We supply copy shops and small binderies with finishing equipment. They need a hand-operated bench guillotine that trims a whole stack of A4 paper in one cut.

1. It cuts at least 350 sheets of 80 g/m² paper (35 mm pressed), with A4 laid either way, so up to 297 mm across.
2. Finished lengths run from 297 mm down to 55 mm. A length, once set, must repeat through a batch.
3. The last sheet must be cut through over its whole width.
4. The stack must not creep. Hold it with at least 700 N, for no more than 60 N of hand effort.
5. A full cut takes no more than 300 N at the hand.
6. The knife stays up until it is freed on purpose, and starting a cut must occupy both hands. If let go part way, it must not drop. The side away from the user must be covered.
7. It stands loose on a bench and must stay put during a cut. One person carries it: 20 kg at most.
8. Benches allow 500 mm of depth, and there are shelves 800 mm above them. Nothing may exceed these in any position. Handles may stand out sideways.
9. Duty is 50 cuts a day for ten years, indoors, in paper dust.
10. The knife must allow at least 2 mm of resharpening in all. Customers change worn cutting parts with hand tools.
11. We expect to sell 3,000 a year. The works cost should not exceed 120 euros.
12. The maker is a small builder of trade equipment with a sheet-metal and machine shop. The tooling budget has no room for dies that blank large plates, and assembly is by hand at benches.

## Design

**What the stack asks of the machine**

Loose paper stands higher than pressed paper, so the clamp opens 42 mm for the 35 mm stack. The throat is 316 mm wide, which leaves 19 mm beside A4. I assume 3,000 N on the knife for a full cut, still to be measured. For strength I rate the lever at 350 N and the clamp's crank at 120 N.

**Moving a long knife through thick paper**

1. *The knife slices as it descends.* A knife hinged 30 mm beside the stack would have to open atan(42/30) = 54° to clear it. A straight drop would bring the whole edge onto the paper at once. Instead the knife drops 46 mm while moving 35 mm to the left. Its left end leads by about 13 mm in mid-stroke, and the edge finishes level. It must cover 316 mm of throat plus 35 mm of slide, so it is 356 mm long.

2. *One plate guides both ends.* Ground rails with bearing carriages would eat into the 120 euros. Two slots in a 5 mm S355 frame plate do the work. The lever's 50 mm short arm carries the left pin through a curved slot, whose ends also stop the lever. The right pin runs in a straight slot at 53°, in a bronze block. At 350 N on the grip the block carries 4.2 kN on a flank of 20 x 4.6 mm, or 46 MPa.

3. *The lever reaches 600 mm from its pivot.* Where the leverage is least, mid-knife descends about 41 mm per radian and the hand works at a radius of 549 mm. That gives 3,000 x 41/549 = 224 N before friction. A 450 mm lever would need 308 N. A 750 mm lever would stand about 850 mm high when upright, above the shelf limit; this one stands 703 mm.
 - The root's 17.5 mm neck sees 350 x 453/526 = 301 MPa, so the root is forged 42CrMo4, quenched and tempered.
 - The 22 x 2.5 mm tube sees 216 MPa at the end of its socket, below the 355 MPa at which S355 yields; fatigue at that edge isn't shown yet.

**Keeping the cutting force out of the bed**

4. *A beam carries the cutting stick.* A 100 mm strip of the 2 mm bed has a second moment of area of 67 mm⁴; the beam has 80,700 mm⁴. The frame's legs pass through the bed and bolt to the beam, so the force closes through steel. At the rated loads I allow the beam 4,900 N from the knife at the end of its stroke and 1,900 N from the clamp. Spread over 370 mm, these sag it 5FL³/384EI = 0.26 mm. The knife enters the stick by 0.5 mm, which leaves 0.24 mm for the upward bending of carrier and knife, not yet worked out.

5. *The bed and head are 2 mm drawn steel.* An 8 mm cast-iron bed of 520 x 405 mm would weigh 12 kg, against 3.3 kg for the sheet's top, and would take the machine past 20 kg.

**Holding the stack**

6. *A screw and two ramps press the clamp.* A plain hand lever needs a ratio of 700/60 = 11.7, hence 490 mm of hand travel and a catch for every stack height. Here a crank of 54 mm radius turns an M12 screw. The screw draws a slide whose 45° ramps push the bar down at two points 200 mm apart. With friction of 0.15, 60 N pulls the nut with 1.4 kN and, after the losses at ramps, posts and guide, presses the stack with about 750 N. The thread locks itself. The price is 24 turns for the full travel, though only four from fully open to a 35 mm stack.

**Holding the knife up**

7. *A pawl props the left pin's head.* At the top of the stroke the right pin moves only 4.2 mm per radian of lever, so a lock there would face 350 x 549/4.2 = 46 kN. At the left pin it is 3.8 kN. A red lever at the head's right end draws the pawl clear through a link. It has to be held while the other hand starts the long lever.

8. *A brake holds every other height.* The lever and knife turn the pivot with about 3 Nm. A disc spring, set by two nuts, resists with 7 Nm.

9. *The openings are closed.* A sheet cover leaves an 11.8 mm slit for the lever, a 23 mm hole for the brake's nuts and a window for the paper. A hinged clear shield hangs over the window, down to about 4 mm above the bed. It leans outward, so paper drawn back cannot wedge under it.

**Repeating a size, renewing an edge**

10. *The backgauge slides on a slotted rail.* A knob draws a nut up against the rail's lips. A 44 mm acetal gib takes up the side play, so the fence stays square.

11. *Stick and knife both renew.* The PVC stick lies loose, flush with the bed. The knife meets it off-centre, so turning it over and end for end gives four cutting lines. Three depth screws push the knife down as it is reground, with 2.5 mm in reserve.

**Making 3,000 a year without large blanking dies**

- Frame, carrier, slide, end plates and lock link: laser-cut plate. Fitted holes are drilled or reamed, and the block's slot is milled.
- Base and head shell: laser blanks, then drawn, which asks for rounded corners and edges.
- Cover, guard and brackets: laser-cut and bent, with one thickness for each piece.
- Side rail: 21 mm wide and 45 mm deep, too narrow for the press brake, so it gets a small progressive die.
- Lever root: drop-forged with 7° draft and stock on the bosses and spigot.
- Guide pins: turned, case-hardened, and ground on the journals.
- Knife: O1 tool steel, tapped before hardening, then ground.
- Backgauge: moulded ABS, pulled at a slant so that the paper's face stands upright despite the draft.
- Bought: screws, nuts, washers, clips, the lock's stop pin, clinch nuts, disc spring and the screw's bronze bush.

**Order of assembly**

1. Weld the foot brackets into the base and paint it. Fit nuts, feet and lock spring.
2. Rivet posts and lock to the frame plate. Add guard, pivot, knife on its carrier, block, lever root, brake and guide pins.
3. Fit bush, clamp bar, guides, slide, nut and screw into the shell, and screw the shell to the posts.
4. Lower the head into the base. Raise the beam with its stick from below and bolt it to the legs.
5. Fit the flange screws, red lever, end plates and crank.
6. Set the knife to the stick with the depth screws.
7. Fit the rail with its gauge and set the brake, then fit the cover with its shield, then the lever tube and grip. Cut a full stack.

**Check against the brief**

1. Stack and width: met in size, with 42 mm opening and 316 mm width. The cutting force is to be tested.
2. Lengths: met, 300 down to 47 mm. Repeatability is to be tested.
3. Last sheet: to be tested; 0.5 mm bite against 0.26 mm sag. The bending of carrier and knife has to be added first. If the total exceeds the bite, the knife must be set deeper, at the cost of its reserve, or the carrier made stiffer.
4. Clamping: about 750 N calculated at 60 N, with little to spare; to be tested. If it falls short, the crank's 54 mm radius must grow.
5. Hand effort: missed. It is 224 N before friction, and I estimate up to 350 N with all friction. The short arm must shrink from 50 to 40 mm. Brake and journals keep their friction, by my estimate 30 N of the 350, so this gives 320 x 40/50 + 30 = 286 N, to be proved on a full stack. The lever then swings about 92° instead of 70°, the extra past the vertical, so the cover's slit must reach lower, and pins, pawl, carrier and beam must be recalculated.
6. Safety:
 - Two-handed start: met from the top of the stroke, missed below it, as the second hand is free once the lever has left the lock. A ratchet along the whole stroke must stop the descent whenever the red lever is let go; its teeth have to be worked out for 350 N on the grip.
 - Knife held up: the lock catches only at the top; below that the brake holds, to be tested.
 - Far side: covered while the shield is down, but missed when paper passing behind the knife lifts it. It must be split into narrow flaps, so that only those over the paper rise. Their width has to be worked out, and so has what holds the middle ones at their lean, as only the cheeks at the shield's two ends rest on the cover.
7. Mass: met, 18 kg, which leaves 2 kg for ratchet and clamps. Staying put: missed. I estimate that the loose machine tips at 60 to 175 N on the grip, so the free hand must hold the head down. As the ratchet takes that hand, screw clamps must hold the base to the bench, sized for 350 N on the grip. The brief wants it loose: will the buyer accept clamps?
8. Space: met. It is 425 mm deep, about 448 mm as the shield swings, and at most about 721 mm high, as the lever swings past the vertical.
9. Ten years' duty: to be tested in paper dust, for up to 50 x 365 x 10 = 182,500 cuts. The hardened pins and bronze block serve it. Before the test, the fatigue of the lever's neck and tube and of the carrier has to be calculated.
10. Resharpening: met, 2.5 mm. The stick lifts out, and the knife is reached by removing the cover.
11. Cost: not costed. Laser blanks, plate guides and bought standard parts serve it. Pieces, assembly and tools, those for drawing included, must be priced before release, along with the ratchet, flaps and clamps.
12. Tooling: met; no large plate needs a blanking die.

One more weak spot: if the guide block seized in mid-stroke, I estimate that a carrier of S355 would yield at about 440 N on the grip, only 1.26 times the rated load. So the carrier is cut from S460 plate, for 440 x 460/355 = 570 N. The shorter arm will bring this down to 570 x 40/50 = 456 N, or 1.3 times the rated load. The lock's spring has to meet its arm as the head is lowered over it; the fitter sees and guides it from behind, through the notch in the frame's corner.

The model that follows still lacks the shorter arm, the ratchet, the flaps and the clamps. All four hold up its release: the arm for the 300 N limit, the others because someone could be hurt.

design.py (build123d, millimetres) builds the pieces and their assembly, and ends with product, the parts list, where each made piece names the folder of its shop programs. Its other words: bodies: what moves as one, the first standing still; joins: how the copies of a body hold; joints: a tree, each at 0 in the pose drawn; after: joints that move first; holds_by: the pair that keeps a setting, or hand, or load; stops: copies that meet at the end of a range; loops: pins that close a linkage; couples: gears, screws, belts and cables; springs: their two ends; order: each copy with the way it comes from, and how far; show: about six seconds of the product at work; comes_out: pulls right out; along: threaded on before the wire is fixed; yearly: how many are made in a year; spec: the ratings, loads, sizes and flows of such a product. Part 1 of 2:

FILE: design.py
"""Lever-operated A4 stack paper cutter with crank clamp and backgauge."""
from math import asin, atan2, cos, degrees, hypot, radians, sin, sqrt, tan

from build123d import *

# y counts from the face of the head, and heights from the bed.


def polar(r, angle):
    return Vector(r * cos(radians(angle)), r * sin(radians(angle)))


# Base
BED, WIDTH, SKIRT, FRONT = 45, 520, 36, -320
BACK = 85
HALF = WIDTH / 2
SHEET, EDGE_R, CORNER_R = 2, 6, 10
GRID, GRID_L, FIELDS, RULER_W = 10, 280, ((20, 180), (200, 320)), 20  # a ruler lies left of each field; x from the rail
TICK_PITCH, TICKS, LINE_DEPTH = 2, (4, 8), 0.3  # V grooves, short and long ticks
FOOT_D, FOOT_FLOOR, FOOT_IN = 22, 3.5, 16
BRACKET_W, BRACKET_H, BRACKET_REACH = 18, 24, 13

# Head shell
HEAD_H, HEAD_DEPTH, HEAD_R, NOTCH_X, NOTCH_DEPTH = 129, 44, 8, -140, 23
THROAT_L, THROAT_R, THROAT_H, LIP, RELIEF = -148, 168, 46, 6, 3
MIDDLE = (THROAT_L + THROAT_R) / 2
FLANGE, FLANGE_END, FLANGE_GAP = 24, 251, 24
FLANGE_Y, FLANGE_XS = -13, (-245, -184, 180, 215, 245)
BEAD_L, BEAD_R, BEAD_TOP, BEAD_END, BEAD_BEND, BEAD_W, BEAD_H, BEAD_SLOPE = -200, 208, 85, 50, 24, 24, 2, 25
TOP_Y, TOP_XS = 27.5, (-97, 18, 133)
ARC_R, ARC_W, ARC_FROM, ARC_SPAN = 20, 8, 74, 102
SPARE_HOLES = [(-219, 116, 6.5), (-197, 120, 4.5), (-246, 98, 3.5)]
SLIDE_POSTS, MIDDLE_POST, CORNER_POST = [(-134, 107), (84, 107)], (-3, 60), (-198, 98)
GUIDE_OFF, GUIDE_ZS = 175.5, (12, 63)
GUIDE_SCREWS = [(MIDDLE + side * GUIDE_OFF, z) for side in (-1, 1) for z in GUIDE_ZS]
END_H, END_Y, END_W, END_FOOT = {-1: 56, 1: 88}, 15, 24, (-58, 45, -28)
END_SCREWS = {side: [(END_Y, 14), (END_Y, h - 12)] for side, h in END_H.items()}
SKIRT_SCREWS = [(-45, -17), (30, -17)]

# Frame and stick support
PLATE, FRAME_Y, FRAME_HALF, FRAME_H = 5, 25, 256.5, 118
FRAME_BACK = FRAME_Y + PLATE
OPEN_L, OPEN_R, OPEN_H = THROAT_L - 2, THROAT_R + 2, THROAT_H + 3  # the frame's throat, whose sides run on down as its legs
STICK_Y, STICK_L, STICK_W, STICK_H, STICK_LEAD, STICK_PLAY = 22.5, OPEN_R - OPEN_L - 1, 24, 6, 0.5, 0.3
BEAM_Y, BEAM_W, BEAM_H, LEG_W, BOLT_PITCH, PRY_NOTCH = 5, 30, 35, 50, 26, (14, 11)
BEAM_LOW, LEG_XS = -SHEET - BEAM_H, (OPEN_L - LEG_W / 2, OPEN_R + LEG_W / 2)
BOLT_XS, BOLT_Z = [x + side * BOLT_PITCH / 2 for x in LEG_XS for side in (-1, 1)], (BEAM_LOW - STICK_H) / 2

# Knife drive: the lever's short arm carries the left pin, the right pin's bronze block slides in an inclined slot
PIVOT, LEVER_ANGLE = Vector(-225, 73), 36
ARM, ARM_UP, ARM_DRAWN, ARM_DOWN = 50, -2, -66, -72
LEFT_PIN, RIGHT_PIN = PIVOT + polar(ARM, ARM_DOWN), Vector(196, 32)  # knife down
STROKE = polar(ARM, ARM_UP) - polar(ARM, ARM_DOWN)
SLOT_WAY, SLOT_ANGLE = STROKE.normalized(), degrees(atan2(STROKE.Y, STROKE.X))
PIN_D, FIT, ARC_PLAY, EYE_R, PIN_HEAD = 14, 0.05, 0.5, 14, 3
DRIVE_EYE_R, DRIVE_EYE_H = 1.5 * PIN_D, 34  # the carrier's lug round the left pin; above that height it slopes clear of the pivot's collar
LUG_D, LUG_T, PIN_CLIP, PIN_STUD, PIN_TIP, PIN_AF = 20, 4.5, (10, 20, 1.2), 15, 3, 5
SLOT_W, BLOCK_L, BLOCK_T, BLOCK_PLAY, BLOCK_HEAD = 20, 24, 4.6, 0.1, 26
PIVOT_D, PIVOT_COLLAR, PIVOT_COLLAR_T, BRAKE_M, BRAKE_STUD = 16, 36, 4, 12, 17
CARRIER_Y, CARRIER_T, CARRIER_FOOT, CARRIER_LOW, CARRIER_TOP = FRAME_BACK + 0.1, 10, 2, 40, 76
KNIFE_X, KNIFE_L, KNIFE_H, KNIFE_T, KNIFE_R, BEVEL = -6, 356, 59, 6, 6, 22
# The knife lies behind the carrier's sliding face. Depth screws push it down: into the stick, and further after each regrind
KNIFE_BACKSET, BITE, KNIFE_RESET, KNIFE_PITCH, KNIFE_SLOT = 0.5, 0.5, 3, 62, 6
SEAT_DEPTH = KNIFE_BACKSET + KNIFE_T
KNIFE_SCREWS = [(KNIFE_X + (k - 2.5) * KNIFE_PITCH, KNIFE_H - 8) for k in range(6)]
DEPTH_XS, DEPTH_AT, DEPTH_L = [KNIFE_X + 2 * k * KNIFE_PITCH for k in (-1, 0, 1)], 3.9, 16
ROOT_Y, ROOT_T, BOSS_H, HUB_D, EYE_D, FORGE_DRAFT = 46.5, 10, 6, 32, 24, 7
HUB_H, EYE_H = ROOT_Y - FRAME_BACK - PIVOT_COLLAR_T, ROOT_Y - CARRIER_Y - CARRIER_T - 0.4
EYE = polar(ARM, ARM_DRAWN - LEVER_ANGLE)
OFFSET, NECK_D, NECK_AT = 47.5, 17.5, 88  # the offset counts across the lever, the other places along it, from the pivot
TUBE_AT, TUBE_L, TUBE_D, TUBE_WALL = 111, 485, 22, 2.5  # cold-drawn tube, EN 10305
SPIGOT_D, SPIGOT_L, SOCKET_L, TUBE_SCREW = NECK_D - FIT, 50, 52, 36  # the tube is reamed to the neck's size
DISC_D, DISC_T, DISC_H = 31.5, 1.75, 1.95  # a disc spring, 2.45 high when free, brakes the lever; two nuts set it to 7 Nm
GRIP_L, GRIP_R, GRIP_BORE, GRIP_CAP, GRIP_NOTCHES = 107, 13, TUBE_D - 0.6, 4, (25, 43, 66, 84)
RING_D, RING_W, RING_AT = 20.7, 3, 8  # a ring in the grip sits in a groove of the tube
GRIP_ENDS, GRIP_CREST = (8, 98), (13, 14.5, 15.5, 15.5, 15, 16, 17.5, 17.5, 17, 16.5, 16, 17, 18.5, 18.5, 17, 14)  # three swells, at even steps

# Clamp: a screw draws the slide, whose 45 degree ramps push the bar down
OPENING, SQUEEZE, OVERTRAVEL = 42, 0.7, 2  # the pad is squeezed on the stick before any slot ends
TRAVEL = OPENING + OVERTRAVEL
RAMP_OFF, RAMP_Z, RAMP_PIN_D, RAMP_TENON, TENON_D, PLAY = 100, 105, 12, 9, 7, 0.3
RAMP_XS = (MIDDLE - RAMP_OFF, MIDDLE + RAMP_OFF)
CLAMP_T, CLAMP_Y, CLAMP_H, CLAMP_FOOT, PAD_T = 3, 2.2, 75, 26, 1.5
GUIDE_W, GUIDE_CAP, GUIDE_T, GUIDE_DEPTH, GUIDE_ENDS = 16, 25, 8, 3.5, (5, 90)
CLAMP_Z, FOOT_HALF = OPENING + PAD_T, (THROAT_R - THROAT_L) / 2 - 1.5
SLIDE_T, SLIDE_Y, SLIDE_LOW, SLIDE_TOP = 6, CLAMP_Y + CLAMP_T + 0.4, 94, 126
POST_D, POST_NECK, POST_L, POST_TAP = 18, 12, FRAME_Y - SHEET, 12
POST_STEP = SLIDE_Y + SLIDE_T + 0.5 - SHEET
SCREW_D, PITCH, SCREW_Y, SCREW_Z, SCREW_L = 12, 1.75, 13, 111, 84
BEARING_X, BEARING_T, BUSH_D, BUSH_L, BUSH_FLANGE = 252, 6, 15, 8, (18, 1.5)
NUT_X, NUT_L, NUT_W, CLIP_D, CLIP_AT, THREAD_END = 180, 20, 18, 8, BUSH_L + 0.3, 13
# Crank
COLLAR_D, COLLAR_L, CRANK_AT = 16, 25, 24  # lengths from the bush's face
ROD_D, CRANK_R, CRANK_BEND, CRANK_ARMS = 10, 54, 16, (40, 44)
FLAT_T, FLAT_L, FLAT_R = 6, 16, 8
HANDLE_L, HANDLE_WAIST, HANDLE_DS = 40, 28, (13, 16)
AXLE_D, AXLE_L, AXLE_HEAD = 8, 30, 13  # the handle revolves on a shoulder screw

# Lock
LOCK, LOCK_HUB, LOCK_H, LOCK_WALL, LOCK_SEAT = Vector(234, 19), 11, 13, 2, 9
LOCK_TIP = [(4, 43), (-1, 47), (-16, 27)]
# A link leads from the red lever's arm to the pawl, which props the left pin's head
SHAFT_D, SHAFT_AF, SHAFT_COLLAR, SHAFT_PILOT, RELEASE = 10, 8, 14, 7.8, 30
PAWL_R, PAWL_W, PAWL_LEAN, PAWL_GAP, PAWL_Y = 30, 12, 101, 2.5, FRAME_Y - 0.2
PAWL = PIVOT + polar(ARM, ARM_UP) - polar(PAWL_R + PAWL_GAP + LUG_D / 2, PAWL_LEAN)
LINK_AT, LINK_W, LINK_T, LINK_Z, LINK_LEAN = polar(20, PAWL_LEAN), 12, 3, 80, 11
PAWL_PIN, LINK_PIN = (12, PLATE + 0.6, 9, 16), (6, LINK_T + 0.6, 4, 9)  # shoulder, its length, tenon, head
STOP, STOP_D, SPRING_X, SPRING_D, SPRING_WIRE, TAIL_Z = Vector(15, 11), 6, 16.5, 10, 0.8, -1
SPRING_AT, SPRING_L = (LOCK.X + SPRING_X, PAWL_Y - PLATE / 2), LOCK.Y + TAIL_Z

# Side rail and backgauge
THIN, RAIL_W, RAIL_H, RAIL_FRONT, RAIL_BACK, RAIL_SEAM = 1.5, 21, 45, -313, -5, 0.6
RAIL_X, RAIL_SLOT, RAIL_SLOT_YS, RAIL_HOLE = THROAT_L - RAIL_W / 2, 6.6, (-290, -30), (31, 6.5)
RAIL_POST_YS, RAIL_POST_D = (-302, -15), 12
GAUGE_Y, WALL, DRAFT, GAUGE_LIFT = -204, 2.5, 0.6, 0.05
SADDLE_L, SADDLE_R, SADDLE_W, SADDLE_H, SADDLE_LOW = -25.5, 21.5, 34, 60, 30
FENCE_END, FENCE_T, FENCE_H, SLOPE_XS, CELLS = 229.5, 22, 42, (31, 82), 6
KNOB_D, KNOB_H, KNOB_T, KNOB_NECK, LOBES, STUD_AT, STUD_L = 58, 17, 7, 23, 6, 6, 35
GAUGE_NUT, SCREW_WAY = (15, 18, 8), (8.4, 2.6)  # the saddle passes over the rail's screws
# Two screws set a gib against the rail until the right cheek slides on it without play; a tail lengthens the left cheek
TAIL_L, GIB_L, GIB_H, GIB_T, GIB_Z, GIB_PLAY, GIB_DIMPLE, NUT_CELL = 16, 44, 12, 5, 36.5, 0.02, (5.5, 0.9), 8.4
GIB_TIP = GIB_DIMPLE[1] + 0.6 * (GIB_DIMPLE[0] / 2 - 1.9)  # how deep a screw's tip sits in its dimple's cone
CHEEK_X, CHEEK_YS = SADDLE_L + WALL + 0.3, (3 - SADDLE_W / 2, SADDLE_W / 2 + TAIL_L - WALL)  # inside its walls
GIB_X, GIB_Y, GIB_YS = -RAIL_W / 2 - GIB_PLAY - GIB_T, sum(CHEEK_YS) / 2, (CHEEK_YS[0] + NUT_CELL / 2, CHEEK_YS[1] - NUT_CELL / 2)

# Rear cover and knife shield
COVER_Y, COVER_HALF, COVER_FRONT, COVER_FOOT, COVER_GAP, COVER_LOW, COVER_SIDES = 61, 250, 19, 79, (330, 48), 4, (116, 121)
COVER_SCREWS, BRAKE_HOLE = [(side * 215, 73) for side in (-1, 1)], 23
HOOD_Z, SLIT_X, SLIT_Z, SLIT_YS = 122, -196, 45, (ROOT_Y - ROOT_T / 2 - 0.9, ROOT_Y + ROOT_T / 2 + 0.9)  # the lever swings in a slit
GUARD_XS, GUARD_LOW, GUARD_SCREWS = (4 - HALF, SLIT_X - 1), 103, [(-246, 110), (-210, 110)]
SHIELD_L, SHIELD_H, SHIELD_Y, SHIELD_Z, SHIELD_LEAN, TRUNNION = COVER_GAP[0] + 12, 58, 70, 52, 35, 4
HINGE_W, HINGE_L, HINGE_SCREW = 24, 21, (15, 6)
HINGE_XS = {side: MIDDLE + side * (SHIELD_L / 2 + 1) for side in (-1, 1)}

# Holes and bought parts
CLEAR = {4: 4.5, 5: 5.5, 6: 6.6, 10: 11}
PAN = {4: (8, 3.1), 5: (9.5, 3.7), 6: (12, 4.6)}
HEX = {4: (7, 2.8, 3.2), 5: (8, 3.5, 4.7), 6: (10, 4, 5.2), 8: (13, 5.3, 6.8), 10: (16, 6.4, 8.4), 12: (18, 7.5, 6), 16: (24, 10, 14.8)}  # flats, head, nut (M12: thin)
SUNK_D, CLINCH = 11.2, {4: (5.4, 7.9, 2), 5: (6.4, 8.7, 2)}  # clinch nuts: hole, body, height
CLINCH_D, RIVET_HEAD, RIVET_SUNK = CLINCH[5][0], 1.5, 0.5  # rivets end below the faces that slide
UP = (Align.CENTER, Align.CENTER, Align.MIN)


def outline(*corners):
    """A polygon of corners (x, y) or (x, y, radius)."""
    with BuildSketch() as shape:
        with BuildLine():
            Polyline([c[:2] for c in corners], close=True)
        make_face()
        for x, y, r in (c for c in corners if len(c) == 3):
            fillet(shape.vertices().sort_by_distance((x, y, 0))[0], r)
    return shape.sketch


def box(x0, x1, y0, y1, r=0):
    return outline(*[(x, y, r) if r else (x, y) for x, y in ((x0, y0), (x1, y0), (x1, y1), (x0, y1))])


def strip(t, *corners):
    """The section of a sheet that is bent at an inner radius t, from the corners of its middle line."""
    with BuildSketch() as shape:
        with BuildLine() as middle:
            FilletPolyline(corners, radius=1.5 * t)
        trace(middle.line, t)
    return shape.sketch


def slot(a, b, width, mode=Mode.SUBTRACT):
    SlotCenterPoint((Vector(a) + Vector(b)) / 2, b, width, mode=mode)


def holes(places, d):
    with Locations(*places):
        Circle(d / 2, mode=Mode.SUBTRACT)


def turned(*corners):
    """A solid about z, from corners (r, z) or (r, z, radius)."""
    with BuildPart() as part:
        with BuildSketch(Plane.XZ):
            add(outline(*corners))
        revolve(axis=Axis.Z)
    return part.part


def tenon(d, length):
    """The corners of a tenon of that length that is riveted into a countersink."""
    return [(d / 2, 0), (d / 2, length - RIVET_HEAD), (d / 2 + RIVET_HEAD, length), (0, length)]


def rivet_holes(places, d):
    """Countersunk in the face z = 0 of a plate that stands on it."""
    with Locations([Pos(Vector(at)) * Rot(180, 0, 0) for at in places]):
        CounterSinkHole(d / 2 + 0.05, d / 2 + RIVET_HEAD + RIVET_SUNK, counter_sink_angle=90)


def spanner_flats(af, z, depth):
    with Locations([(side * af, 0, z) for side in (-1, 1)]):
        Box(af, 2 * af, depth, align=UP, mode=Mode.SUBTRACT)


def double_d(play=0):
    with BuildSketch() as shape:
        Circle((SHAFT_D + play) / 2)
        Rectangle(SHAFT_AF + play, 2 * SHAFT_D, mode=Mode.INTERSECT)
    return shape.sketch


def tray(inset):
    """The base's outer form, or with an inset its hollow."""
    with BuildPart() as form:
        with BuildSketch(Plane.XY.offset(-inset)):
            add(box(inset - HALF, HALF - inset, FRONT + inset, BACK - inset, CORNER_R - inset))
        extrude(amount=-2 * SKIRT)
        fillet(form.edges().group_by(Axis.Z)[-1], EDGE_R - inset)
    return form.part


def scale_rows():
    """The grid and the rulers' ticks as rows of lines: (first line's start, line, step, count)."""
    rows = []
    for a, b in FIELDS:
        x, ruler, cells, short = THROAT_L + a, THROAT_L + a - RULER_W + 2, GRID_L // GRID, range(TICK_PITCH, GRID, TICK_PITCH)
        rows += [((x, 0), (0, -GRID_L), (GRID, 0), (b - a) // GRID + 1), ((x, 0), (b - a, 0), (0, -GRID), cells + 1),
                 ((ruler, 0), (TICKS[1], 0), (0, -GRID), cells + 1), *[((ruler, -k), (TICKS[0], 0), (0, -GRID), cells) for k in short]]
    return rows


def groove(line):
    """A V groove from the origin along that line."""
    with BuildPart() as cut:
        with BuildSketch(Plane(-0.2 * line.normalized(), Vector(0, 0, 1).cross(line), line)):
            add(outline((0, -LINE_DEPTH), (2 * LINE_DEPTH, LINE_DEPTH), (-2 * LINE_DEPTH, LINE_DEPTH)))
        extrude(amount=line.length + 0.4, dir=line)
    return cut.part


def bed_slot():
    """For the stick, the frame's legs and the knife's ends; the stick is prised out at the notch behind it."""
    front, back = (STICK_Y + side * (STICK_W / 2 + STICK_PLAY) for side in (-1, 1))
    with BuildSketch() as shape:
        add(box(OPEN_L, OPEN_R, front, back))
        add(box(OPEN_L - LEG_W - 0.5, OPEN_R + LEG_W + 0.5, FRAME_Y - 0.5, back))
        add(box(OPEN_R - PRY_NOTCH[0], OPEN_R, back, back + PRY_NOTCH[1]))
    return shape.sketch


def make_base():
    with BuildPart() as base:
        add(tray(0))
        add(tray(SHEET), mode=Mode.SUBTRACT)
        split(bisect_by=Plane.XY.offset(-SKIRT))
        with BuildSketch():
            add(bed_slot())
            with Locations([(x, FLANGE_Y) for x in FLANGE_XS]):
                Circle(CLEAR[5] / 2)
            with Locations(*[(RAIL_X, y) for y in RAIL_POST_YS], SPRING_AT):
                Circle(CLEAR[4] / 2)
            with Locations(COVER_SCREWS):
                Circle(CLINCH[4][0] / 2)
        extrude(amount=-2 * SHEET, mode=Mode.SUBTRACT)
        with BuildSketch(Plane.YZ):
            with Locations(SKIRT_SCREWS):
                Circle(CLINCH_D / 2)
        extrude(amount=HALF, both=True, mode=Mode.SUBTRACT)
        cuts = [Pos(Vector(start) + k * Vector(step)) * cut for start, line, step, count in scale_rows() for cut in [groove(Vector(line))] for k in range(count)]
        add(cuts, mode=Mode.SUBTRACT, clean=False)
    return base.part


def bracket_line():
    x = 1.5 * SHEET - FOOT_IN
    return [(x, BRACKET_H), (x, SHEET / 2), (BRACKET_REACH, SHEET / 2)]


def make_foot_bracket():
    """Lies across a corner of the base, with a flange on each skirt."""
    with BuildPart() as bracket:
        with BuildSketch(Plane.XZ.offset(-BRACKET_REACH)):
            add(strip(SHEET, *bracket_line()))
        extrude(amount=BRACKET_W)
        mirror(about=Plane((0, 0, 0), z_dir=(1, -1, 0)))
        Hole(CLEAR[4] / 2)
    return bracket.part


def make_foot():
    r, h = FOOT_D / 2, BED - SKIRT
    return turned((4.6, 0), (r - 1.5, 0, 2), (r, h), (2.2, h), (2.2, h - FOOT_FLOOR), (4.4, h - FOOT_FLOOR))


def bead(inset):
    """The stiffening bead round the throat, as the outer or the inner face of the sheet has it."""
    with BuildPart() as form:
        with BuildSketch(Plane.XY.offset(-inset)):
            with BuildLine() as path:
                FilletPolyline((BEAD_L, BEAD_END), (BEAD_L, BEAD_TOP), (BEAD_R, BEAD_TOP), (BEAD_R, BEAD_END), radius=BEAD_BEND)
            SlotArc(path.wire(), BEAD_W - 2 * inset * tan(radians(BEAD_SLOPE / 2)))
        extrude(amount=BEAD_H, taper=90 - BEAD_SLOPE)
        fillet(form.edges().group_by(Axis.Z)[-1], 3 * SHEET - inset)
    return form.part


def pan(inset):
    """The head shell's outer form, face up, or with an inset its hollow."""
    with BuildPart() as form:
        with BuildSketch(Plane.XY.offset(-inset)):
            x, y, r = HALF - inset, HEAD_H - inset, HEAD_R - inset
            add(outline((-x, 0), (x, 0), (x, y, r), (-x, y, r)))
        extrude(amount=inset - HEAD_DEPTH)
        fillet(form.edges().group_by(Axis.Z)[-1].sort_by(Axis.Y)[1:], EDGE_R - inset)
        add(bead(inset))
    return form.part


SHELL_LIPS = [(-FLANGE_END, THROAT_L - FLANGE_GAP, 0, FLANGE), (THROAT_R, FLANGE_END, 0, FLANGE),
              (THROAT_L + RELIEF, THROAT_R - RELIEF, THROAT_H, LIP)]  # from, to, height, reach
SHELL_HOLES = [*SPARE_HOLES, *[(*p, CLEAR[6]) for p in (*SLIDE_POSTS, MIDDLE_POST)], (*CORNER_POST, CLEAR[5]),
               (PIVOT.X, PIVOT.Y, CLEAR[5]), (LOCK.X, LOCK.Y, SHAFT_D + PLAY), *[(*p, CLEAR[4]) for p in GUIDE_SCREWS]]


def shell_opening():
    """What the face lacks along its lower edge: the throat and the reliefs beside the three lips."""
    with BuildSketch() as shape:
        add(box(-FLANGE_END - RELIEF, FLANGE_END + RELIEF, -1, 2 * SHEET))
        add(box(THROAT_L, THROAT_R, 0, THROAT_H + 2 * SHEET))
        for x in (THROAT_L + RELIEF / 2, THROAT_R - RELIEF / 2):
            with Locations((x, THROAT_H + 2 * SHEET)):
                Circle(RELIEF / 2)
    return shape.sketch

def make_head_shell():
    with BuildPart() as shell:
        add(pan(0))
        add(pan(SHEET), mode=Mode.SUBTRACT)
        with BuildSketch():
            add(shell_opening())
            for x, y, d in SHELL_HOLES:
                with Locations((x, y)):
                    Circle(d / 2)
            SlotArc(Edge.make_circle(ARC_R, Plane(PIVOT), ARC_FROM, ARC_FROM + ARC_SPAN), ARC_W)
        extrude(amount=2 * SHEET, both=True, mode=Mode.SUBTRACT)
        for x0, x1, y, reach in SHELL_LIPS:
            with BuildSketch(Plane.YZ.offset(x0)):
                add(strip(SHEET, (y + 3 * SHEET, -SHEET / 2), (y + SHEET / 2, -SHEET / 2), (y + SHEET / 2, reach)))
            extrude(amount=x1 - x0)
        with BuildSketch(Plane.XZ.offset(SHEET - HOOD_Z)):  # the notch for the lever
            add(box(-HALF, NOTCH_X, -HEAD_DEPTH, -NOTCH_DEPTH))
        extrude(amount=-HEAD_H, mode=Mode.SUBTRACT)
        with BuildSketch(Plane.XZ):  # the left wall ends at the lever's slit; the holes in foot flanges and top
            add(box(-HALF, NOTCH_X, -HEAD_DEPTH, -SLIT_YS[0]))
            with Locations([(x, -FLANGE_Y) for x in FLANGE_XS]):
                Circle(CLEAR[5] / 2)
            with Locations([(x, -TOP_Y) for x in TOP_XS]):
                Circle(CLEAR[4] / 2)
        extrude(amount=-HEAD_H, mode=Mode.SUBTRACT)
        for side, screws in END_SCREWS.items():
            with BuildSketch(Plane.YZ.offset(side * HALF)):
                with Locations([(z, -y) for y, z in screws]):
                    Circle(CLINCH_D / 2)
                if side > 0:
                    with Locations((SCREW_Z, -SCREW_Y)):
                        Circle((BUSH_FLANGE[0] + 0.5) / 2)
            extrude(amount=-side * 2 * SHEET, mode=Mode.SUBTRACT)
    return shell.part


def make_end_plate(side):
    front, back, low = END_FOOT
    a, b, h = END_Y - END_W / 2, END_Y + END_W / 2, END_H[side]
    corners = [(front, low, 4), (back, low, 4), (back, 0, 4), (b, 0, 3), (b, h, 4), (a, h, 4), (a, 0, 3), (front, 0, 4)]
    with BuildPart() as plate:
        with BuildSketch():
            add(outline(*[(side * y, z, r) for y, z, r in corners]))
        extrude(amount=PLATE, dir=(0, 0, 1))
        with Locations([(side * y, z, PLATE) for y, z in END_SCREWS[side] + SKIRT_SCREWS]):
            CounterSinkHole(CLEAR[5] / 2, SUNK_D / 2, counter_sink_angle=90)
    return plate.part


def make_end_plate_left():
    return make_end_plate(-1)


def make_end_plate_right():
    return make_end_plate(1)


SLOT_AT = RIGHT_PIN + STROKE / 2


def guide_slot(stock=0):
    with BuildSketch() as shape:
        with Locations(SLOT_AT):
            RectangleRounded(STROKE.length + BLOCK_L + 3 - 2 * stock, SLOT_W - 2 * stock, 3 - stock, rotation=SLOT_ANGLE)
    return shape.sketch


def make_frame_plate():
    x, left, right, notch = FRAME_HALF, OPEN_L - LEG_W, OPEN_R + LEG_W, SPRING_AT[0] - SPRING_D / 2 - 0.5
    with BuildPart() as frame:
        with BuildSketch():  # the lower right corner clears the lock's spring
            add(outline((-x, 0, 2), (left, 0), (left, BEAM_LOW, 3), (OPEN_L, BEAM_LOW, 3), (OPEN_L, OPEN_H, 3), (OPEN_R, OPEN_H, 3),
                        (OPEN_R, BEAM_LOW, 3), (right, BEAM_LOW, 3), (right, 0), (notch, 0, 2), (notch, SPRING_L + 2, 2),
                        (x, SPRING_L + 2, 2), (x, FRAME_H, 4), (-x, FRAME_H, 4)))
            short = degrees(ARC_PLAY / 2 / ARM)  # the curved slot's ends stop the lever
            SlotArc(Edge.make_circle(ARM, Plane(PIVOT), ARM_DOWN + short, ARM_UP - short), PIN_D + ARC_PLAY, mode=Mode.SUBTRACT)
            add(guide_slot(), mode=Mode.SUBTRACT)
            holes([PIVOT], PIVOT_D)
            holes([LOCK], SHAFT_PILOT + 0.2)
            holes([LOCK + STOP], STOP_D - 0.03)
            holes([(c, BOLT_Z) for c in BOLT_XS], CLEAR[10])
            holes(GUARD_SCREWS, 4)  # M4
        extrude(amount=PLATE)
        rivet_holes([*SLIDE_POSTS, MIDDLE_POST, CORNER_POST], TENON_D)
        rivet_holes([PAWL], PAWL_PIN[2])
    return frame.part


SEAT_Y = STICK_Y - STICK_W / 2 - STICK_PLAY


def make_stick_beam():
    """Its ledge is pushed up against the bed, which brings the stick flush; the frame's legs are bolted into the laps at its ends."""
    back = BEAM_Y + BEAM_W
    with BuildPart() as beam:
        with BuildSketch(Plane.YZ.offset(MIDDLE)):
            add(outline((BEAM_Y, BEAM_LOW), (back, BEAM_LOW), (back, -STICK_H), (SEAT_Y, -STICK_H), (SEAT_Y, -SHEET), (BEAM_Y, -SHEET)))
        extrude(amount=(OPEN_R - OPEN_L) / 2 + LEG_W, both=True)
        with BuildSketch():
            with Locations([(x, FRAME_Y) for x in LEG_XS]):
                Rectangle(LEG_W + 1, BEAM_W, align=(Align.CENTER, Align.MIN))
        extrude(amount=BEAM_LOW, mode=Mode.SUBTRACT)
        with Locations([Plane.XZ * Pos(x, BOLT_Z) for x in BOLT_XS]):
            Hole(10 / 2)  # M10
    return beam.part


def make_cutting_stick():
    """Lies loose on the beam. Turned over and end for end, it gives four cutting lines."""
    with BuildPart() as stick:
        Box(STICK_L, STICK_W, STICK_H, align=UP)
        chamfer(stick.edges().filter_by(Axis.X), STICK_LEAD)
    return stick.part


def knife_outline(play=0):
    a, b, top = KNIFE_X - KNIFE_L / 2 - play, KNIFE_X + KNIFE_L / 2 + play, KNIFE_H
    return outline((a, 0), (b, 0), (b, top, KNIFE_R - 2 * play), (a, top, KNIFE_R - 2 * play))


def make_knife():
    """The flat face, z = 0, looks to the clamp; the bevel lies behind."""
    with BuildPart() as knife:
        with BuildSketch():
            add(knife_outline())
            holes(KNIFE_SCREWS, 5)  # M5
        extrude(amount=-KNIFE_T)
        with BuildSketch(Plane.YZ):
            add(outline((0, 0), (0, -KNIFE_T), (KNIFE_T / tan(radians(BEVEL)), -KNIFE_T)))
        extrude(amount=KNIFE_L, both=True, mode=Mode.SUBTRACT)
    return knife.part


def carrier_outline():
    """Both lugs reach down to the edge's level and slide on the frame, against the push of the bevel."""
    a, inner, b = LEFT_PIN.X - DRIVE_EYE_R, LEFT_PIN.X + DRIVE_EYE_R, RIGHT_PIN.X + EYE_R
    left, right = KNIFE_X - KNIFE_L / 2, KNIFE_X + KNIFE_L / 2
    return outline((a, CARRIER_FOOT, 6), (inner, CARRIER_FOOT, 6), (inner, CARRIER_LOW, 4), (right + 6, CARRIER_LOW, 4), (right + 6, CARRIER_FOOT, 6),
                   (b, CARRIER_FOOT, 6), (b, CARRIER_TOP, 12), (left + 34, CARRIER_TOP, 40), (left - 16, CARRIER_TOP - 6, 12), (a, DRIVE_EYE_H, 20))


def make_knife_carrier():
    with BuildPart() as carrier:
        with BuildSketch():
            add(carrier_outline())
            holes([LEFT_PIN, RIGHT_PIN], PIN_D)
            for x, z in KNIFE_SCREWS:
                slot((x, z), (x, z - KNIFE_RESET), KNIFE_SLOT)
        extrude(amount=-CARRIER_T)
        with BuildSketch():  # the knife's seat
            add(knife_outline(0.25))
        extrude(amount=-SEAT_DEPTH, mode=Mode.SUBTRACT)
        with Locations([Location((x, CARRIER_TOP, -DEPTH_AT), (-90, 0, 0)) for x in DEPTH_XS]):
            Hole(5 / 2, CARRIER_TOP - KNIFE_H)  # M5
    return carrier.part


PIN_Y = FRAME_Y - 0.1  # the guide pins' heads lie before the frame
LEFT_GRIP, RIGHT_GRIP = ROOT_Y + BOSS_H - PIN_Y + 0.4, CARRIER_Y + CARRIER_T - PIN_Y - 0.7
LEFT_PIN_L = LEFT_GRIP + 4


def make_left_guide_pin():
    """The pawl props its head; a clip behind the lever's eye keeps it in."""
    r, h, n, groove, end = (PIN_D - FIT) / 2, LUG_D / 2, PIN_CLIP[0] / 2, LEFT_GRIP + PIN_CLIP[2] + 0.05, LEFT_PIN_L
    return turned((0, -LUG_T), (h - 0.5, -LUG_T), (h, 0.5 - LUG_T), (h, 0), (r, 0), (r, LEFT_GRIP), (n, LEFT_GRIP), (n, groove), (r, groove),
                  (r, end - 0.5), (r - 0.5, end), (0, end))


def make_right_guide_pin():
    """The journal ends inside the carrier, so that the M8 lock nut sets the play while a spanner holds the flats."""
    r, h, z, end = (PIN_D - FIT) / 2, BLOCK_HEAD / 2, RIGHT_GRIP, RIGHT_GRIP + PIN_STUD
    with BuildPart() as pin:
        add(turned((0, -PIN_HEAD), (h - 0.5, -PIN_HEAD), (h, 0.5 - PIN_HEAD), (h, 0), (r, 0), (r, z), (3.1, z), (3.1, z + 2), (4, z + 2),
                   (4, end - 1), (3, end), (3, end + PIN_TIP), (0, end + PIN_TIP)))
        spanner_flats(PIN_AF, end, PIN_TIP)
    return pin.part


def block_outline():
    with BuildSketch() as shape:
        RectangleRounded(BLOCK_L, SLOT_W - BLOCK_PLAY, 2)
    return shape.sketch


def make_guide_block():
    """Takes the wear in place of the frame, and spreads the right pin's load over the slot's flank."""
    with BuildPart() as block:
        with BuildSketch():
            add(block_outline())
            holes([(0, 0)], PIN_D)
        extrude(amount=BLOCK_T)
    return block.part


PIVOT_NOSE, PIVOT_TIP = FRAME_BACK - SHEET, 13
JOURNAL_END = PIVOT_COLLAR_T + HUB_H + BOSS_H + DISC_H - 0.45
PIVOT_END = JOURNAL_END + BRAKE_STUD


def make_pivot_pin():
    """From the rear: M12 for the brake's nuts, the journal, a collar that an M16 nut draws against the frame, and a nose tapped M5 for the shell."""
    r, c, m, b, n = (PIVOT_D - FIT) / 2, PIVOT_COLLAR / 2, PIVOT_D / 2, BRAKE_M / 2, PIVOT_NOSE
    return turned((0, -PIVOT_END), (b - 1.2, -PIVOT_END), (b, 1.2 - PIVOT_END), (b, -JOURNAL_END - 3), (4.7, -JOURNAL_END - 3), (4.7, -JOURNAL_END),
                  (r, -JOURNAL_END), (r, -PIVOT_COLLAR_T), (c, -PIVOT_COLLAR_T), (c, 0), (m, 0), (m, n - 4.5), (PIVOT_TIP / 2, n - 3), (PIVOT_TIP / 2, n),
                  (2.5, n), (2.5, n - 10), (2.1, n - 10), (2.1, n - 13), (0, n - 14.3))


def root_forging(stock):
    """The lever root about its pivot, x along the lever, with stock on the bosses and the spigot's end."""
    end, r, lean = TUBE_AT + SPIGOT_L + stock, NECK_D / 2, tan(radians(FORGE_DRAFT))
    with BuildPart() as root:
        with BuildSketch():
            add(outline((-26, -64, 13), (1, -64, 13), (23, -6, 40), (23, OFFSET - 14, 14), (74, OFFSET - 13, 25), (NECK_AT + 6, OFFSET - 4, 3),
                        (NECK_AT + 6, OFFSET + 4, 3), (74, OFFSET + 13, 40), (-21, OFFSET + 12.5, 60)))
        extrude(amount=ROOT_T / 2, dir=(0, 0, 1))
        draft(root.faces().filter_by(Axis.Z, reverse=True), Plane.XY, FORGE_DRAFT)
        fillet(root.edges().group_by(Axis.Z)[-1], 2)
        mirror(about=Plane.XY)
        for at, d, high in (((0, 0), HUB_D, HUB_H), (EYE, EYE_D, EYE_H)):
            for way, h in ((1, high), (-1, BOSS_H)):
                with Locations(at):
                    add(turned((0, 0), (d / 2 + h * lean, 0), (d / 2 - stock * lean, way * (h + stock)), (0, way * (h + stock))))
        fillet(root.edges().filter_by(GeomType.CIRCLE).filter_by_position(Axis.Z, 4.9, 5.1).filter_by(lambda e: e.arc_center.length < 6), 2)
        with Locations(Location((0, OFFSET, 0), (0, 90, 0))):
            add(turned((0, NECK_AT - 22), (3, NECK_AT - 20), (r, NECK_AT, 20), (r, TUBE_AT + 1), (r + stock, TUBE_AT + 4), (r + stock, end, 2), (0, end + 1 + stock)))
    return root.part


def make_lever_root():
    r, end = SPIGOT_D / 2, TUBE_AT + SPIGOT_L
    with BuildPart() as root:
        add(root_forging(0))
        with Locations(Location((0, OFFSET, 0), (0, 90, 0))):  # the turned spigot
            add(turned((r, TUBE_AT), (r, end - 2), (r - 1, end - 1), (0, end - 1), (0, end + 2), (NECK_D, end + 2), (NECK_D, TUBE_AT)), mode=Mode.SUBTRACT)
        for at, d in (((0, 0), PIVOT_D), (EYE, PIN_D), ((TUBE_AT + TUBE_SCREW, OFFSET), 5)):
            with Locations(at):
                Hole(d / 2)
    return root.part


def make_lever_tube():
    with BuildPart() as tube:
        with BuildSketch(Plane.YZ):
            Circle(TUBE_D / 2)
            Circle(TUBE_D / 2 - TUBE_WALL, mode=Mode.SUBTRACT)
        extrude(amount=TUBE_L)
        with BuildSketch(Plane.YZ):  # the reamed socket
            Circle(NECK_D / 2)
        extrude(amount=SOCKET_L, mode=Mode.SUBTRACT)
        with Locations((TUBE_SCREW, 0, -TUBE_D / 2)):
            Cylinder(CLEAR[5] / 2, TUBE_D / 2, align=UP, mode=Mode.SUBTRACT)
        with BuildSketch(Plane.YZ.offset(TUBE_L - RING_AT)):
            Circle(TUBE_D)
            Circle(RING_D / 2, mode=Mode.SUBTRACT)
        extrude(amount=RING_W / 2, both=True, mode=Mode.SUBTRACT)
    return tube.part


def grip_form():
    """Along z, the palm swell toward +y; ring ribs at both ends and finger notches below."""
    r, (a, b) = GRIP_R, GRIP_ENDS
    with BuildPart() as grip:
        for k, crest in enumerate(GRIP_CREST):
            with BuildSketch(Plane.XY.offset(a + k * (b - a) / (len(GRIP_CREST) - 1))):
                with Locations((0, (crest - r) / 2)):
                    Circle((crest + r) / 2)
        loft()
        add(turned((0, 0), (r + 0.6, 0, 0.6), (r + 0.6, 2.5, 0.6), (r - 0.6, 3.5), (r + 0.6, 4.5, 0.6), (r + 0.6, 6.5, 0.6), (r - 0.5, a + 1), (0, a + 1)))
        add(turned((0, b - 2), (r - 1, b - 2), (r + 1.5, b - 1, 0.6), (r + 1.5, b + 1.5, 0.6), (r, b + 3), (r + 1, b + 4.5, 0.6), (r + 1.5, GRIP_L, 1.5), (0, GRIP_L)))
        with Locations([(0, 6, z) for z in GRIP_NOTCHES]):
            Torus(r + 6.7, 1.6, mode=Mode.SUBTRACT)
    return grip.part


def grip_bore():
    r, n, end = GRIP_BORE / 2, (RING_D + GRIP_BORE - TUBE_D) / 2, GRIP_L - GRIP_CAP
    z, w = end - RING_AT, RING_W / 2
    return turned((0, 0), (r, 0), (r, z - w), (n, z - w + 0.7), (n, z + w - 0.7), (r, z + w), (r, end), (0, end))


def make_grip():
    with BuildPart() as grip:
        add(grip_form())
        add(grip_bore(), mode=Mode.SUBTRACT)
    return grip.part


def clamp_web():
    """The clamp bar's upright, above its bend. Its ends bear on the guides against the ramps' side thrust; slot and notches clear the posts and the nut."""
    x, h, low, side = GUIDE_OFF - GUIDE_W / 2 - 0.2, CLAMP_H, 2 * CLAMP_T, CLAMP_H - 19
    with BuildSketch() as web:
        add(outline((-FOOT_HALF, low), (FOOT_HALF, low), (FOOT_HALF, low + 6, 2), (x, low + 6, 2), (x, side, 2), (x - 10, side, 2), (x - 10, h, 3),
                    (10 - x, h, 3), (10 - x, side, 2), (-x, side, 2), (-x, low + 6, 2), (-FOOT_HALF, low + 6, 2)))
        for px, pz in SLIDE_POSTS:
            slot((px - MIDDLE, pz - CLAMP_Z), (px - MIDDLE, 2 * h), POST_NECK + 3)
        px, pz = MIDDLE_POST[0] - MIDDLE, MIDDLE_POST[1] - CLAMP_Z
        slot((px, pz), (px, pz + TRAVEL), POST_NECK + 1)
    return web.sketch


def make_clamp_bar():
    t = CLAMP_T
    with BuildPart() as bar:
        with BuildSketch():
            add(clamp_web())
        extrude(amount=-t)
        with BuildSketch(Plane.YZ):
            add(strip(t, (3 * t, -t / 2), (t / 2, -t / 2), (t / 2, -CLAMP_FOOT)))
        extrude(amount=FOOT_HALF, both=True)
        with Locations([(x - MIDDLE, RAMP_Z - CLAMP_Z) for x in RAMP_XS]):
            CounterSinkHole(RAMP_TENON / 2 + 0.05, RAMP_TENON / 2 + RIVET_HEAD, counter_sink_angle=90)
    return bar.part


def make_clamp_pad():
    with BuildPart() as pad:
        with BuildSketch():
            RectangleRounded(2 * FOOT_HALF, CLAMP_FOOT - 2 * CLAMP_T, 1)
        extrude(amount=PAD_T)
    return pad.part


RAMP_PIN_L = POST_STEP + SHEET - CLAMP_Y - CLAMP_T


def make_ramp_pin():
    r = RAMP_PIN_D / 2
    return turned((0, -RAMP_PIN_L), (r - 0.4, -RAMP_PIN_L), (r, 0.4 - RAMP_PIN_L), (r, 0), *tenon(RAMP_TENON, CLAMP_T))


def make_clamp_guide():
    """A T-section, whose cap keeps the clamp bar against the shell and away from the knife."""
    low, top = GUIDE_ENDS
    with BuildPart() as guide:
        for width, depth in ((GUIDE_W, GUIDE_T), (GUIDE_CAP, GUIDE_T - GUIDE_DEPTH)):
            with BuildSketch():
                add(box(-width / 2, width / 2, low, top))
                holes([(0, z) for z in GUIDE_ZS], 4)  # M4
            extrude(amount=depth, dir=(0, 0, 1))
    return guide.part


def make_clamp_slide():
    left, right, low = SLIDE_POSTS[0][0] - TRAVEL - 12, NUT_X + NUT_L / 2 + 8, RAMP_Z - TRAVEL - 12
    lobes = [c for x in RAMP_XS for c in ((x - TRAVEL - 13, SLIDE_LOW, 6), (x - TRAVEL - 13, low, 8), (x - TRAVEL + 7, low, 8),
                                          (x - TRAVEL + 7 + SLIDE_LOW - low, SLIDE_LOW, 10))]
    with BuildPart() as slide:
        with BuildSketch():
            add(outline((left, SLIDE_LOW, 8), *lobes, (right, SLIDE_LOW, 2), (right, SLIDE_TOP, 2), (left, SLIDE_TOP, 8)))
            for x, z in SLIDE_POSTS:  # the slots' right ends stop the opened clamp
                slot((x - TRAVEL, z), (x - PLAY / 2, z), POST_NECK + PLAY)
            for x in RAMP_XS:
                slot((x + 0.5, RAMP_Z + 0.5), (x - TRAVEL, RAMP_Z - TRAVEL), RAMP_PIN_D + PLAY)
            slot((BEARING_X - SCREW_L - TRAVEL + 4, SCREW_Z), (right + 10, SCREW_Z), SCREW_D + 2.5)
            with Locations((NUT_X, SCREW_Z)):
                Rectangle(NUT_L + PLAY, NUT_W + PLAY, mode=Mode.SUBTRACT)
        extrude(amount=SLIDE_T)
    return slide.part

def make_post(m=6):
    """Riveted into the frame, and tapped for a screw through the shell."""
    z, n, core = -POST_L, POST_NECK / 2, {5: 2.1, 6: 2.5}[m]
    return turned((0, z + POST_TAP + 3 + 0.6 * core), (core, z + POST_TAP + 3), (core, z + POST_TAP), (m / 2, z + POST_TAP), (m / 2, z), (n - 0.4, z), (n, z + 0.4),
                  (n, z + POST_STEP), (POST_D / 2, z + POST_STEP), (POST_D / 2, 0), *tenon(TENON_D, PLATE - RIVET_SUNK))


def make_corner_post():
    return make_post(5)


def make_screw_bearing():
    """Welded into the shell's corner, it holds the clamp screw's bush."""
    front, back, top, low = SHEET, FRAME_Y - 1, HEAD_H - SHEET, SCREW_Z - 13
    with BuildPart() as bearing:
        with BuildSketch():
            add(outline((front, low), (back, low, 2), (back, top - 10), (COVER_FRONT - 2, top), (front + 5, top), (front, top - 5)))
            holes([(SCREW_Y, SCREW_Z)], BUSH_D)
        extrude(amount=BEARING_T, dir=(0, 0, 1))
    return bearing.part


def make_screw_bush():
    r, b, c, t = (SCREW_D + FIT) / 2, BUSH_D / 2 + 0.02, BUSH_FLANGE[0] / 2, BUSH_FLANGE[1]
    return turned((r, 0), (c, 0), (c, -t), (b, -t), (b, -BUSH_L), (r, -BUSH_L))


def make_clamp_screw():
    """M12; the crank lies in the slot of the collar, which is tapped M5."""
    r, c, top = SCREW_D / 2, COLLAR_D / 2, COLLAR_L
    with BuildPart() as screw:
        add(turned((0, -SCREW_L), (r - 1.2, -SCREW_L), (r, 1.2 - SCREW_L), (r, -CLIP_AT - 1.05), (CLIP_D / 2, -CLIP_AT - 1.05), (CLIP_D / 2, -CLIP_AT),
                   (r, -CLIP_AT), (r, 0), (c, 0), (c, top), (2.5, top), (2.5, top - 12.5), (2.1, top - 12.5), (2.1, top - 15), (0, top - 16.3)))
        with Locations((0, 0, CRANK_AT - FLAT_T / 2)):
            Box(COLLAR_D, ROD_D + 0.1, ROD_D, align=UP, mode=Mode.SUBTRACT)
    return screw.part


def make_clamp_nut():
    with BuildPart() as nut:
        Box(NUT_W, NUT_W, NUT_L)
        Hole(SCREW_D / 2)  # M12
    return nut.part


def make_crank():
    with BuildPart() as crank:
        with BuildLine() as path:
            FilletPolyline((CRANK_ARMS[0], CRANK_R), (0, CRANK_R), (0, -CRANK_R), (CRANK_ARMS[1], -CRANK_R), radius=CRANK_BEND)
        with BuildSketch(Plane((CRANK_ARMS[0], CRANK_R), z_dir=(1, 0, 0))):
            Circle(ROD_D / 2)
        sweep()
        chamfer(crank.edges().filter_by(GeomType.CIRCLE).filter_by_position(Axis.X, CRANK_ARMS[0] - 1, CRANK_ARMS[1]), 0.3)
        with Locations(Location((CRANK_ARMS[1], -CRANK_R, 0), (0, 90, 0))):
            add(turned((0, 0), (3, 0), (3, -13), (2.5, -13), (2.5, -16), (0, -17.5)), mode=Mode.SUBTRACT)  # M6
        with BuildSketch():
            with Locations([(side * (FLAT_T / 2 + FLAT_R), 0) for side in (-1, 1)]):
                SlotCenterToCenter(FLAT_L, 2 * FLAT_R, rotation=90)
        extrude(amount=ROD_D, both=True, mode=Mode.SUBTRACT)
        with Locations(Plane.YZ):
            Hole(5.2 / 2)
    return crank.part


def make_crank_handle():
    (a, b), bore, head, floor = (d / 2 for d in HANDLE_DS), AXLE_D / 2 + 0.15, AXLE_HEAD / 2 + 0.1, AXLE_L - 0.3
    return turned((bore + 0.3, 0), (a, 0), (b - 0.3, 10, 20), (b, HANDLE_WAIST), (b - 0.15, HANDLE_L, 1), (head + 0.1, HANDLE_L), (head, floor), (bore, floor))


LOCK_Y = -0.4  # the back of the red lever's boss
SHAFT_L = FRAME_BACK - LOCK_Y + LOCK_SEAT
SHAFT_STEPS = [FRAME_BACK - y for y in (PAWL_Y, PAWL_Y - PLATE, SHEET + 0.5)]  # where pilot, flats and collar end


def make_lock_shaft():
    """From the rear: a pilot in the frame, flats for the arm, a collar, and flats for the red lever, tapped M5."""
    a, b, c = SHAFT_STEPS
    with BuildPart() as shaft:
        add(turned((0, 0), (SHAFT_PILOT / 2, 0), (SHAFT_PILOT / 2, a), (SHAFT_D / 2, a), (SHAFT_D / 2, b), (SHAFT_COLLAR / 2, b), (SHAFT_COLLAR / 2, c),
                   (SHAFT_D / 2, c), (SHAFT_D / 2, SHAFT_L), (2.5, SHAFT_L), (2.5, SHAFT_L - 10.5), (2.1, SHAFT_L - 10.5), (2.1, SHAFT_L - 13), (0, SHAFT_L - 14.3)))
        spanner_flats(SHAFT_AF, a, b - a)
        spanner_flats(SHAFT_AF, SHAFT_L - LOCK_SEAT, LOCK_SEAT)
    return shaft.part


def make_lock_arm():
    """The stop pin stands in the crook: the tail meets it when locked, the upright when released."""
    flank, top, x, h = STOP.rotate(Axis.Z, RELEASE).X - STOP_D / 2, STOP.Y - STOP_D / 2, SPRING_X, LINK_AT.Y + 7
    with BuildPart() as arm:
        with BuildSketch():
            add(outline((1 - LOCK_HUB, 0), (0, TAIL_Z), (x - 2.2, TAIL_Z), (x - 2.2, TAIL_Z - 3, 1), (x + 2.2, TAIL_Z - 3, 1), (x + 2.2, TAIL_Z), (x + 5, TAIL_Z),
                        (x + 5, 3, 2), (x, top, 2), (flank, top, 2.5), (flank, h, 5), (1 - LOCK_HUB, h, 5)))
            Circle(LOCK_HUB)
            add(double_d(PLAY), mode=Mode.SUBTRACT)
        extrude(amount=PLATE)
        rivet_holes([LINK_AT], LINK_PIN[2])
    return arm.part


def make_pawl():
    """Its tip is an arc about its pivot, so that the load doesn't turn it."""
    with BuildPart() as pawl:
        with BuildSketch():
            SlotCenterPoint(polar(PAWL_R / 2, PAWL_LEAN), polar(PAWL_R, PAWL_LEAN), PAWL_W)
            Circle(PAWL_R, mode=Mode.INTERSECT)
            Circle(LOCK_HUB - 0.5)
            Circle(PAWL_PIN[0] / 2 + 0.1, mode=Mode.SUBTRACT)
        extrude(amount=PLATE)
        rivet_holes([LINK_AT], LINK_PIN[2])
    return pawl.part


def make_lock_link():
    """Arches over the throat and the middle post."""
    a, b = PAWL + LINK_AT, LOCK + LINK_AT
    with BuildPart() as link:
        with BuildSketch():
            with BuildLine() as path:
                FilletPolyline(a, (a.X + LINK_LEAN, LINK_Z), (b.X - LINK_LEAN, LINK_Z), b, radius=LINK_W)
            SlotArc(path.wire(), LINK_W)
            holes([a, b], LINK_PIN[0] + 0.2)
        extrude(amount=LINK_T)
    return link.part


def shoulder_rivet(d, length, tenon_d, head):
    z = -length - RIVET_HEAD
    return turned((0, z), (head / 2, z), (head / 2, -length), (d / 2, -length), (d / 2, 0), *tenon(tenon_d, PLATE - RIVET_SUNK))


def make_pawl_pin():
    return shoulder_rivet(*PAWL_PIN)


def make_link_pin():
    return shoulder_rivet(*LINK_PIN)


def make_lock_spring():
    with BuildPart() as spring:
        Cylinder(SPRING_D / 2, SPRING_L, align=UP)
        Hole(SPRING_D / 2 - SPRING_WIRE)
    return spring.part


LOCK_RIM, LOCK_FLOOR = 3, LOCK_SEAT + 2.5


def lock_outline():
    a, b, c = LOCK_TIP
    return outline((LOCK_HUB + 2, -LOCK_HUB, LOCK_HUB - 1), (*a, 4), (*b, 2.6), (*c, 4), (2 - LOCK_HUB, -LOCK_HUB, LOCK_HUB - 1))


def lock_form():
    with BuildPart() as lever:
        with BuildSketch(Plane.XY.offset(LOCK_RIM)):
            add(lock_outline())
        extrude(amount=LOCK_H - LOCK_RIM, dir=(0, 0, 1), taper=1)
        fillet(lever.edges().group_by(Axis.Z)[-1], 1.5)
        add(turned((0, LOCK_FLOOR), (7.7, LOCK_FLOOR), (7.9, LOCK_H), (0, LOCK_H)), mode=Mode.SUBTRACT)
    return lever.part


def make_lock_lever():
    with BuildPart() as lever:
        add(lock_form())
        with BuildSketch(Plane.XY.offset(LOCK_RIM)):  # hollow back
            add(lock_outline())
            offset(amount=-LOCK_WALL)
        extrude(amount=LOCK_SEAT + 0.5 - LOCK_RIM, dir=(0, 0, 1), taper=1, mode=Mode.SUBTRACT)
        Cone(7, 7.2, LOCK_FLOOR, align=UP)
        with BuildSketch():
            add(double_d(0.3))
        extrude(amount=LOCK_SEAT, taper=0.5, mode=Mode.SUBTRACT)
        Hole(CLEAR[5] / 2)
    return lever.part


def make_side_rail():
    t, x, h = THIN, (RAIL_W - THIN) / 2, RAIL_H - THIN / 2
    with BuildPart() as rail:
        with BuildSketch(Plane.XZ.offset(-RAIL_BACK)):
            add(strip(t, (-x, 0), (-x, h), (x, h), (x, 0)))
        extrude(amount=RAIL_BACK - RAIL_FRONT)
        with BuildSketch():  # reliefs where the sides turn in
            add(box(-RAIL_W, RAIL_W, RAIL_FRONT, RAIL_FRONT + 3 * t))
            Rectangle(RAIL_W - 4 * t, 4 * RAIL_FRONT, mode=Mode.SUBTRACT)
        extrude(amount=RAIL_H, mode=Mode.SUBTRACT)
        with BuildSketch():
            for side in (-1, 1):
                add(strip(t, (side * x, RAIL_FRONT + 4 * t), (side * x, RAIL_FRONT + t / 2), (side * RAIL_SEAM / 2, RAIL_FRONT + t / 2)))
        extrude(amount=RAIL_H - 2 * t - 0.5, dir=(0, 0, 1))
        with Locations(Plane.XZ * Pos(0, RAIL_HOLE[0], -RAIL_FRONT)):
            Hole(RAIL_HOLE[1] / 2, 2 * t)
        with BuildSketch(Plane.XY.offset(RAIL_H)):
            slot((0, RAIL_SLOT_YS[0]), (0, RAIL_SLOT_YS[1]), RAIL_SLOT, Mode.ADD)
            with Locations([(0, y) for y in RAIL_POST_YS]):
                Circle(CLEAR[4] / 2)
        extrude(amount=-t, mode=Mode.SUBTRACT)
    return rail.part


def make_rail_post():
    r, h = RAIL_POST_D / 2, RAIL_H - THIN
    with BuildPart() as post:
        add(turned((0, 0), (r - 1, 0), (r, 1), (r, h - 1), (r - 1, h), (0, h)))
        with Locations(Location(), Location((0, 0, h), (180, 0, 0))):  # M4
            add(turned((0, 0), (2, 0), (2, 11), (1.65, 11), (1.65, 13.5), (0, 14.5)), mode=Mode.SUBTRACT)
    return post.part


def gauge_roof(inset):
    """All that lies above the backgauge's top, or above the ceiling of its hollows."""
    with BuildPart() as roof:
        with BuildSketch(Plane.XZ):
            add(outline((2 * SADDLE_L, SADDLE_H - inset), (SLOPE_XS[0], SADDLE_H - inset, 20), (SLOPE_XS[1], FENCE_H - inset, 20),
                        (FENCE_END + 9, FENCE_H - inset), (FENCE_END + 9, 2 * SADDLE_H), (2 * SADDLE_L, 2 * SADDLE_H)))
        extrude(amount=SADDLE_W, both=True)
    return roof.part


def pulled(z):
    """A plane square to the mould's pull, which leans by the draft so that the paper's face stands upright."""
    return Plane(Location((0, 0, z), (-DRAFT, 0, 0)))


def gauge_form():
    y, f, x = SADDLE_W / 2, SADDLE_W / 2 - FENCE_T, -RAIL_W / 2
    with BuildPart() as gauge:
        with BuildSketch(pulled(-0.5)):
            add(outline((SADDLE_L, -y, 3), (SADDLE_R, -y, 4), (SADDLE_R, f, 5), (FENCE_END, f, 3), (FENCE_END, y, 3), (x, y, 1), (x, y + TAIL_L, 3), (SADDLE_L, y + TAIL_L, 3)))
        extrude(amount=SADDLE_H + 2, taper=DRAFT)
        split(bisect_by=Plane.XY.offset(GAUGE_LIFT))
        add(gauge_roof(0), mode=Mode.SUBTRACT)
        tops = [face for face in gauge.faces() if face.normal_at().Z > 0.5]
        edges = [e for face in tops for e in face.edges()]
        fillet([e for e in edges if edges.count(e) == 1], 1.5)
    return gauge.part
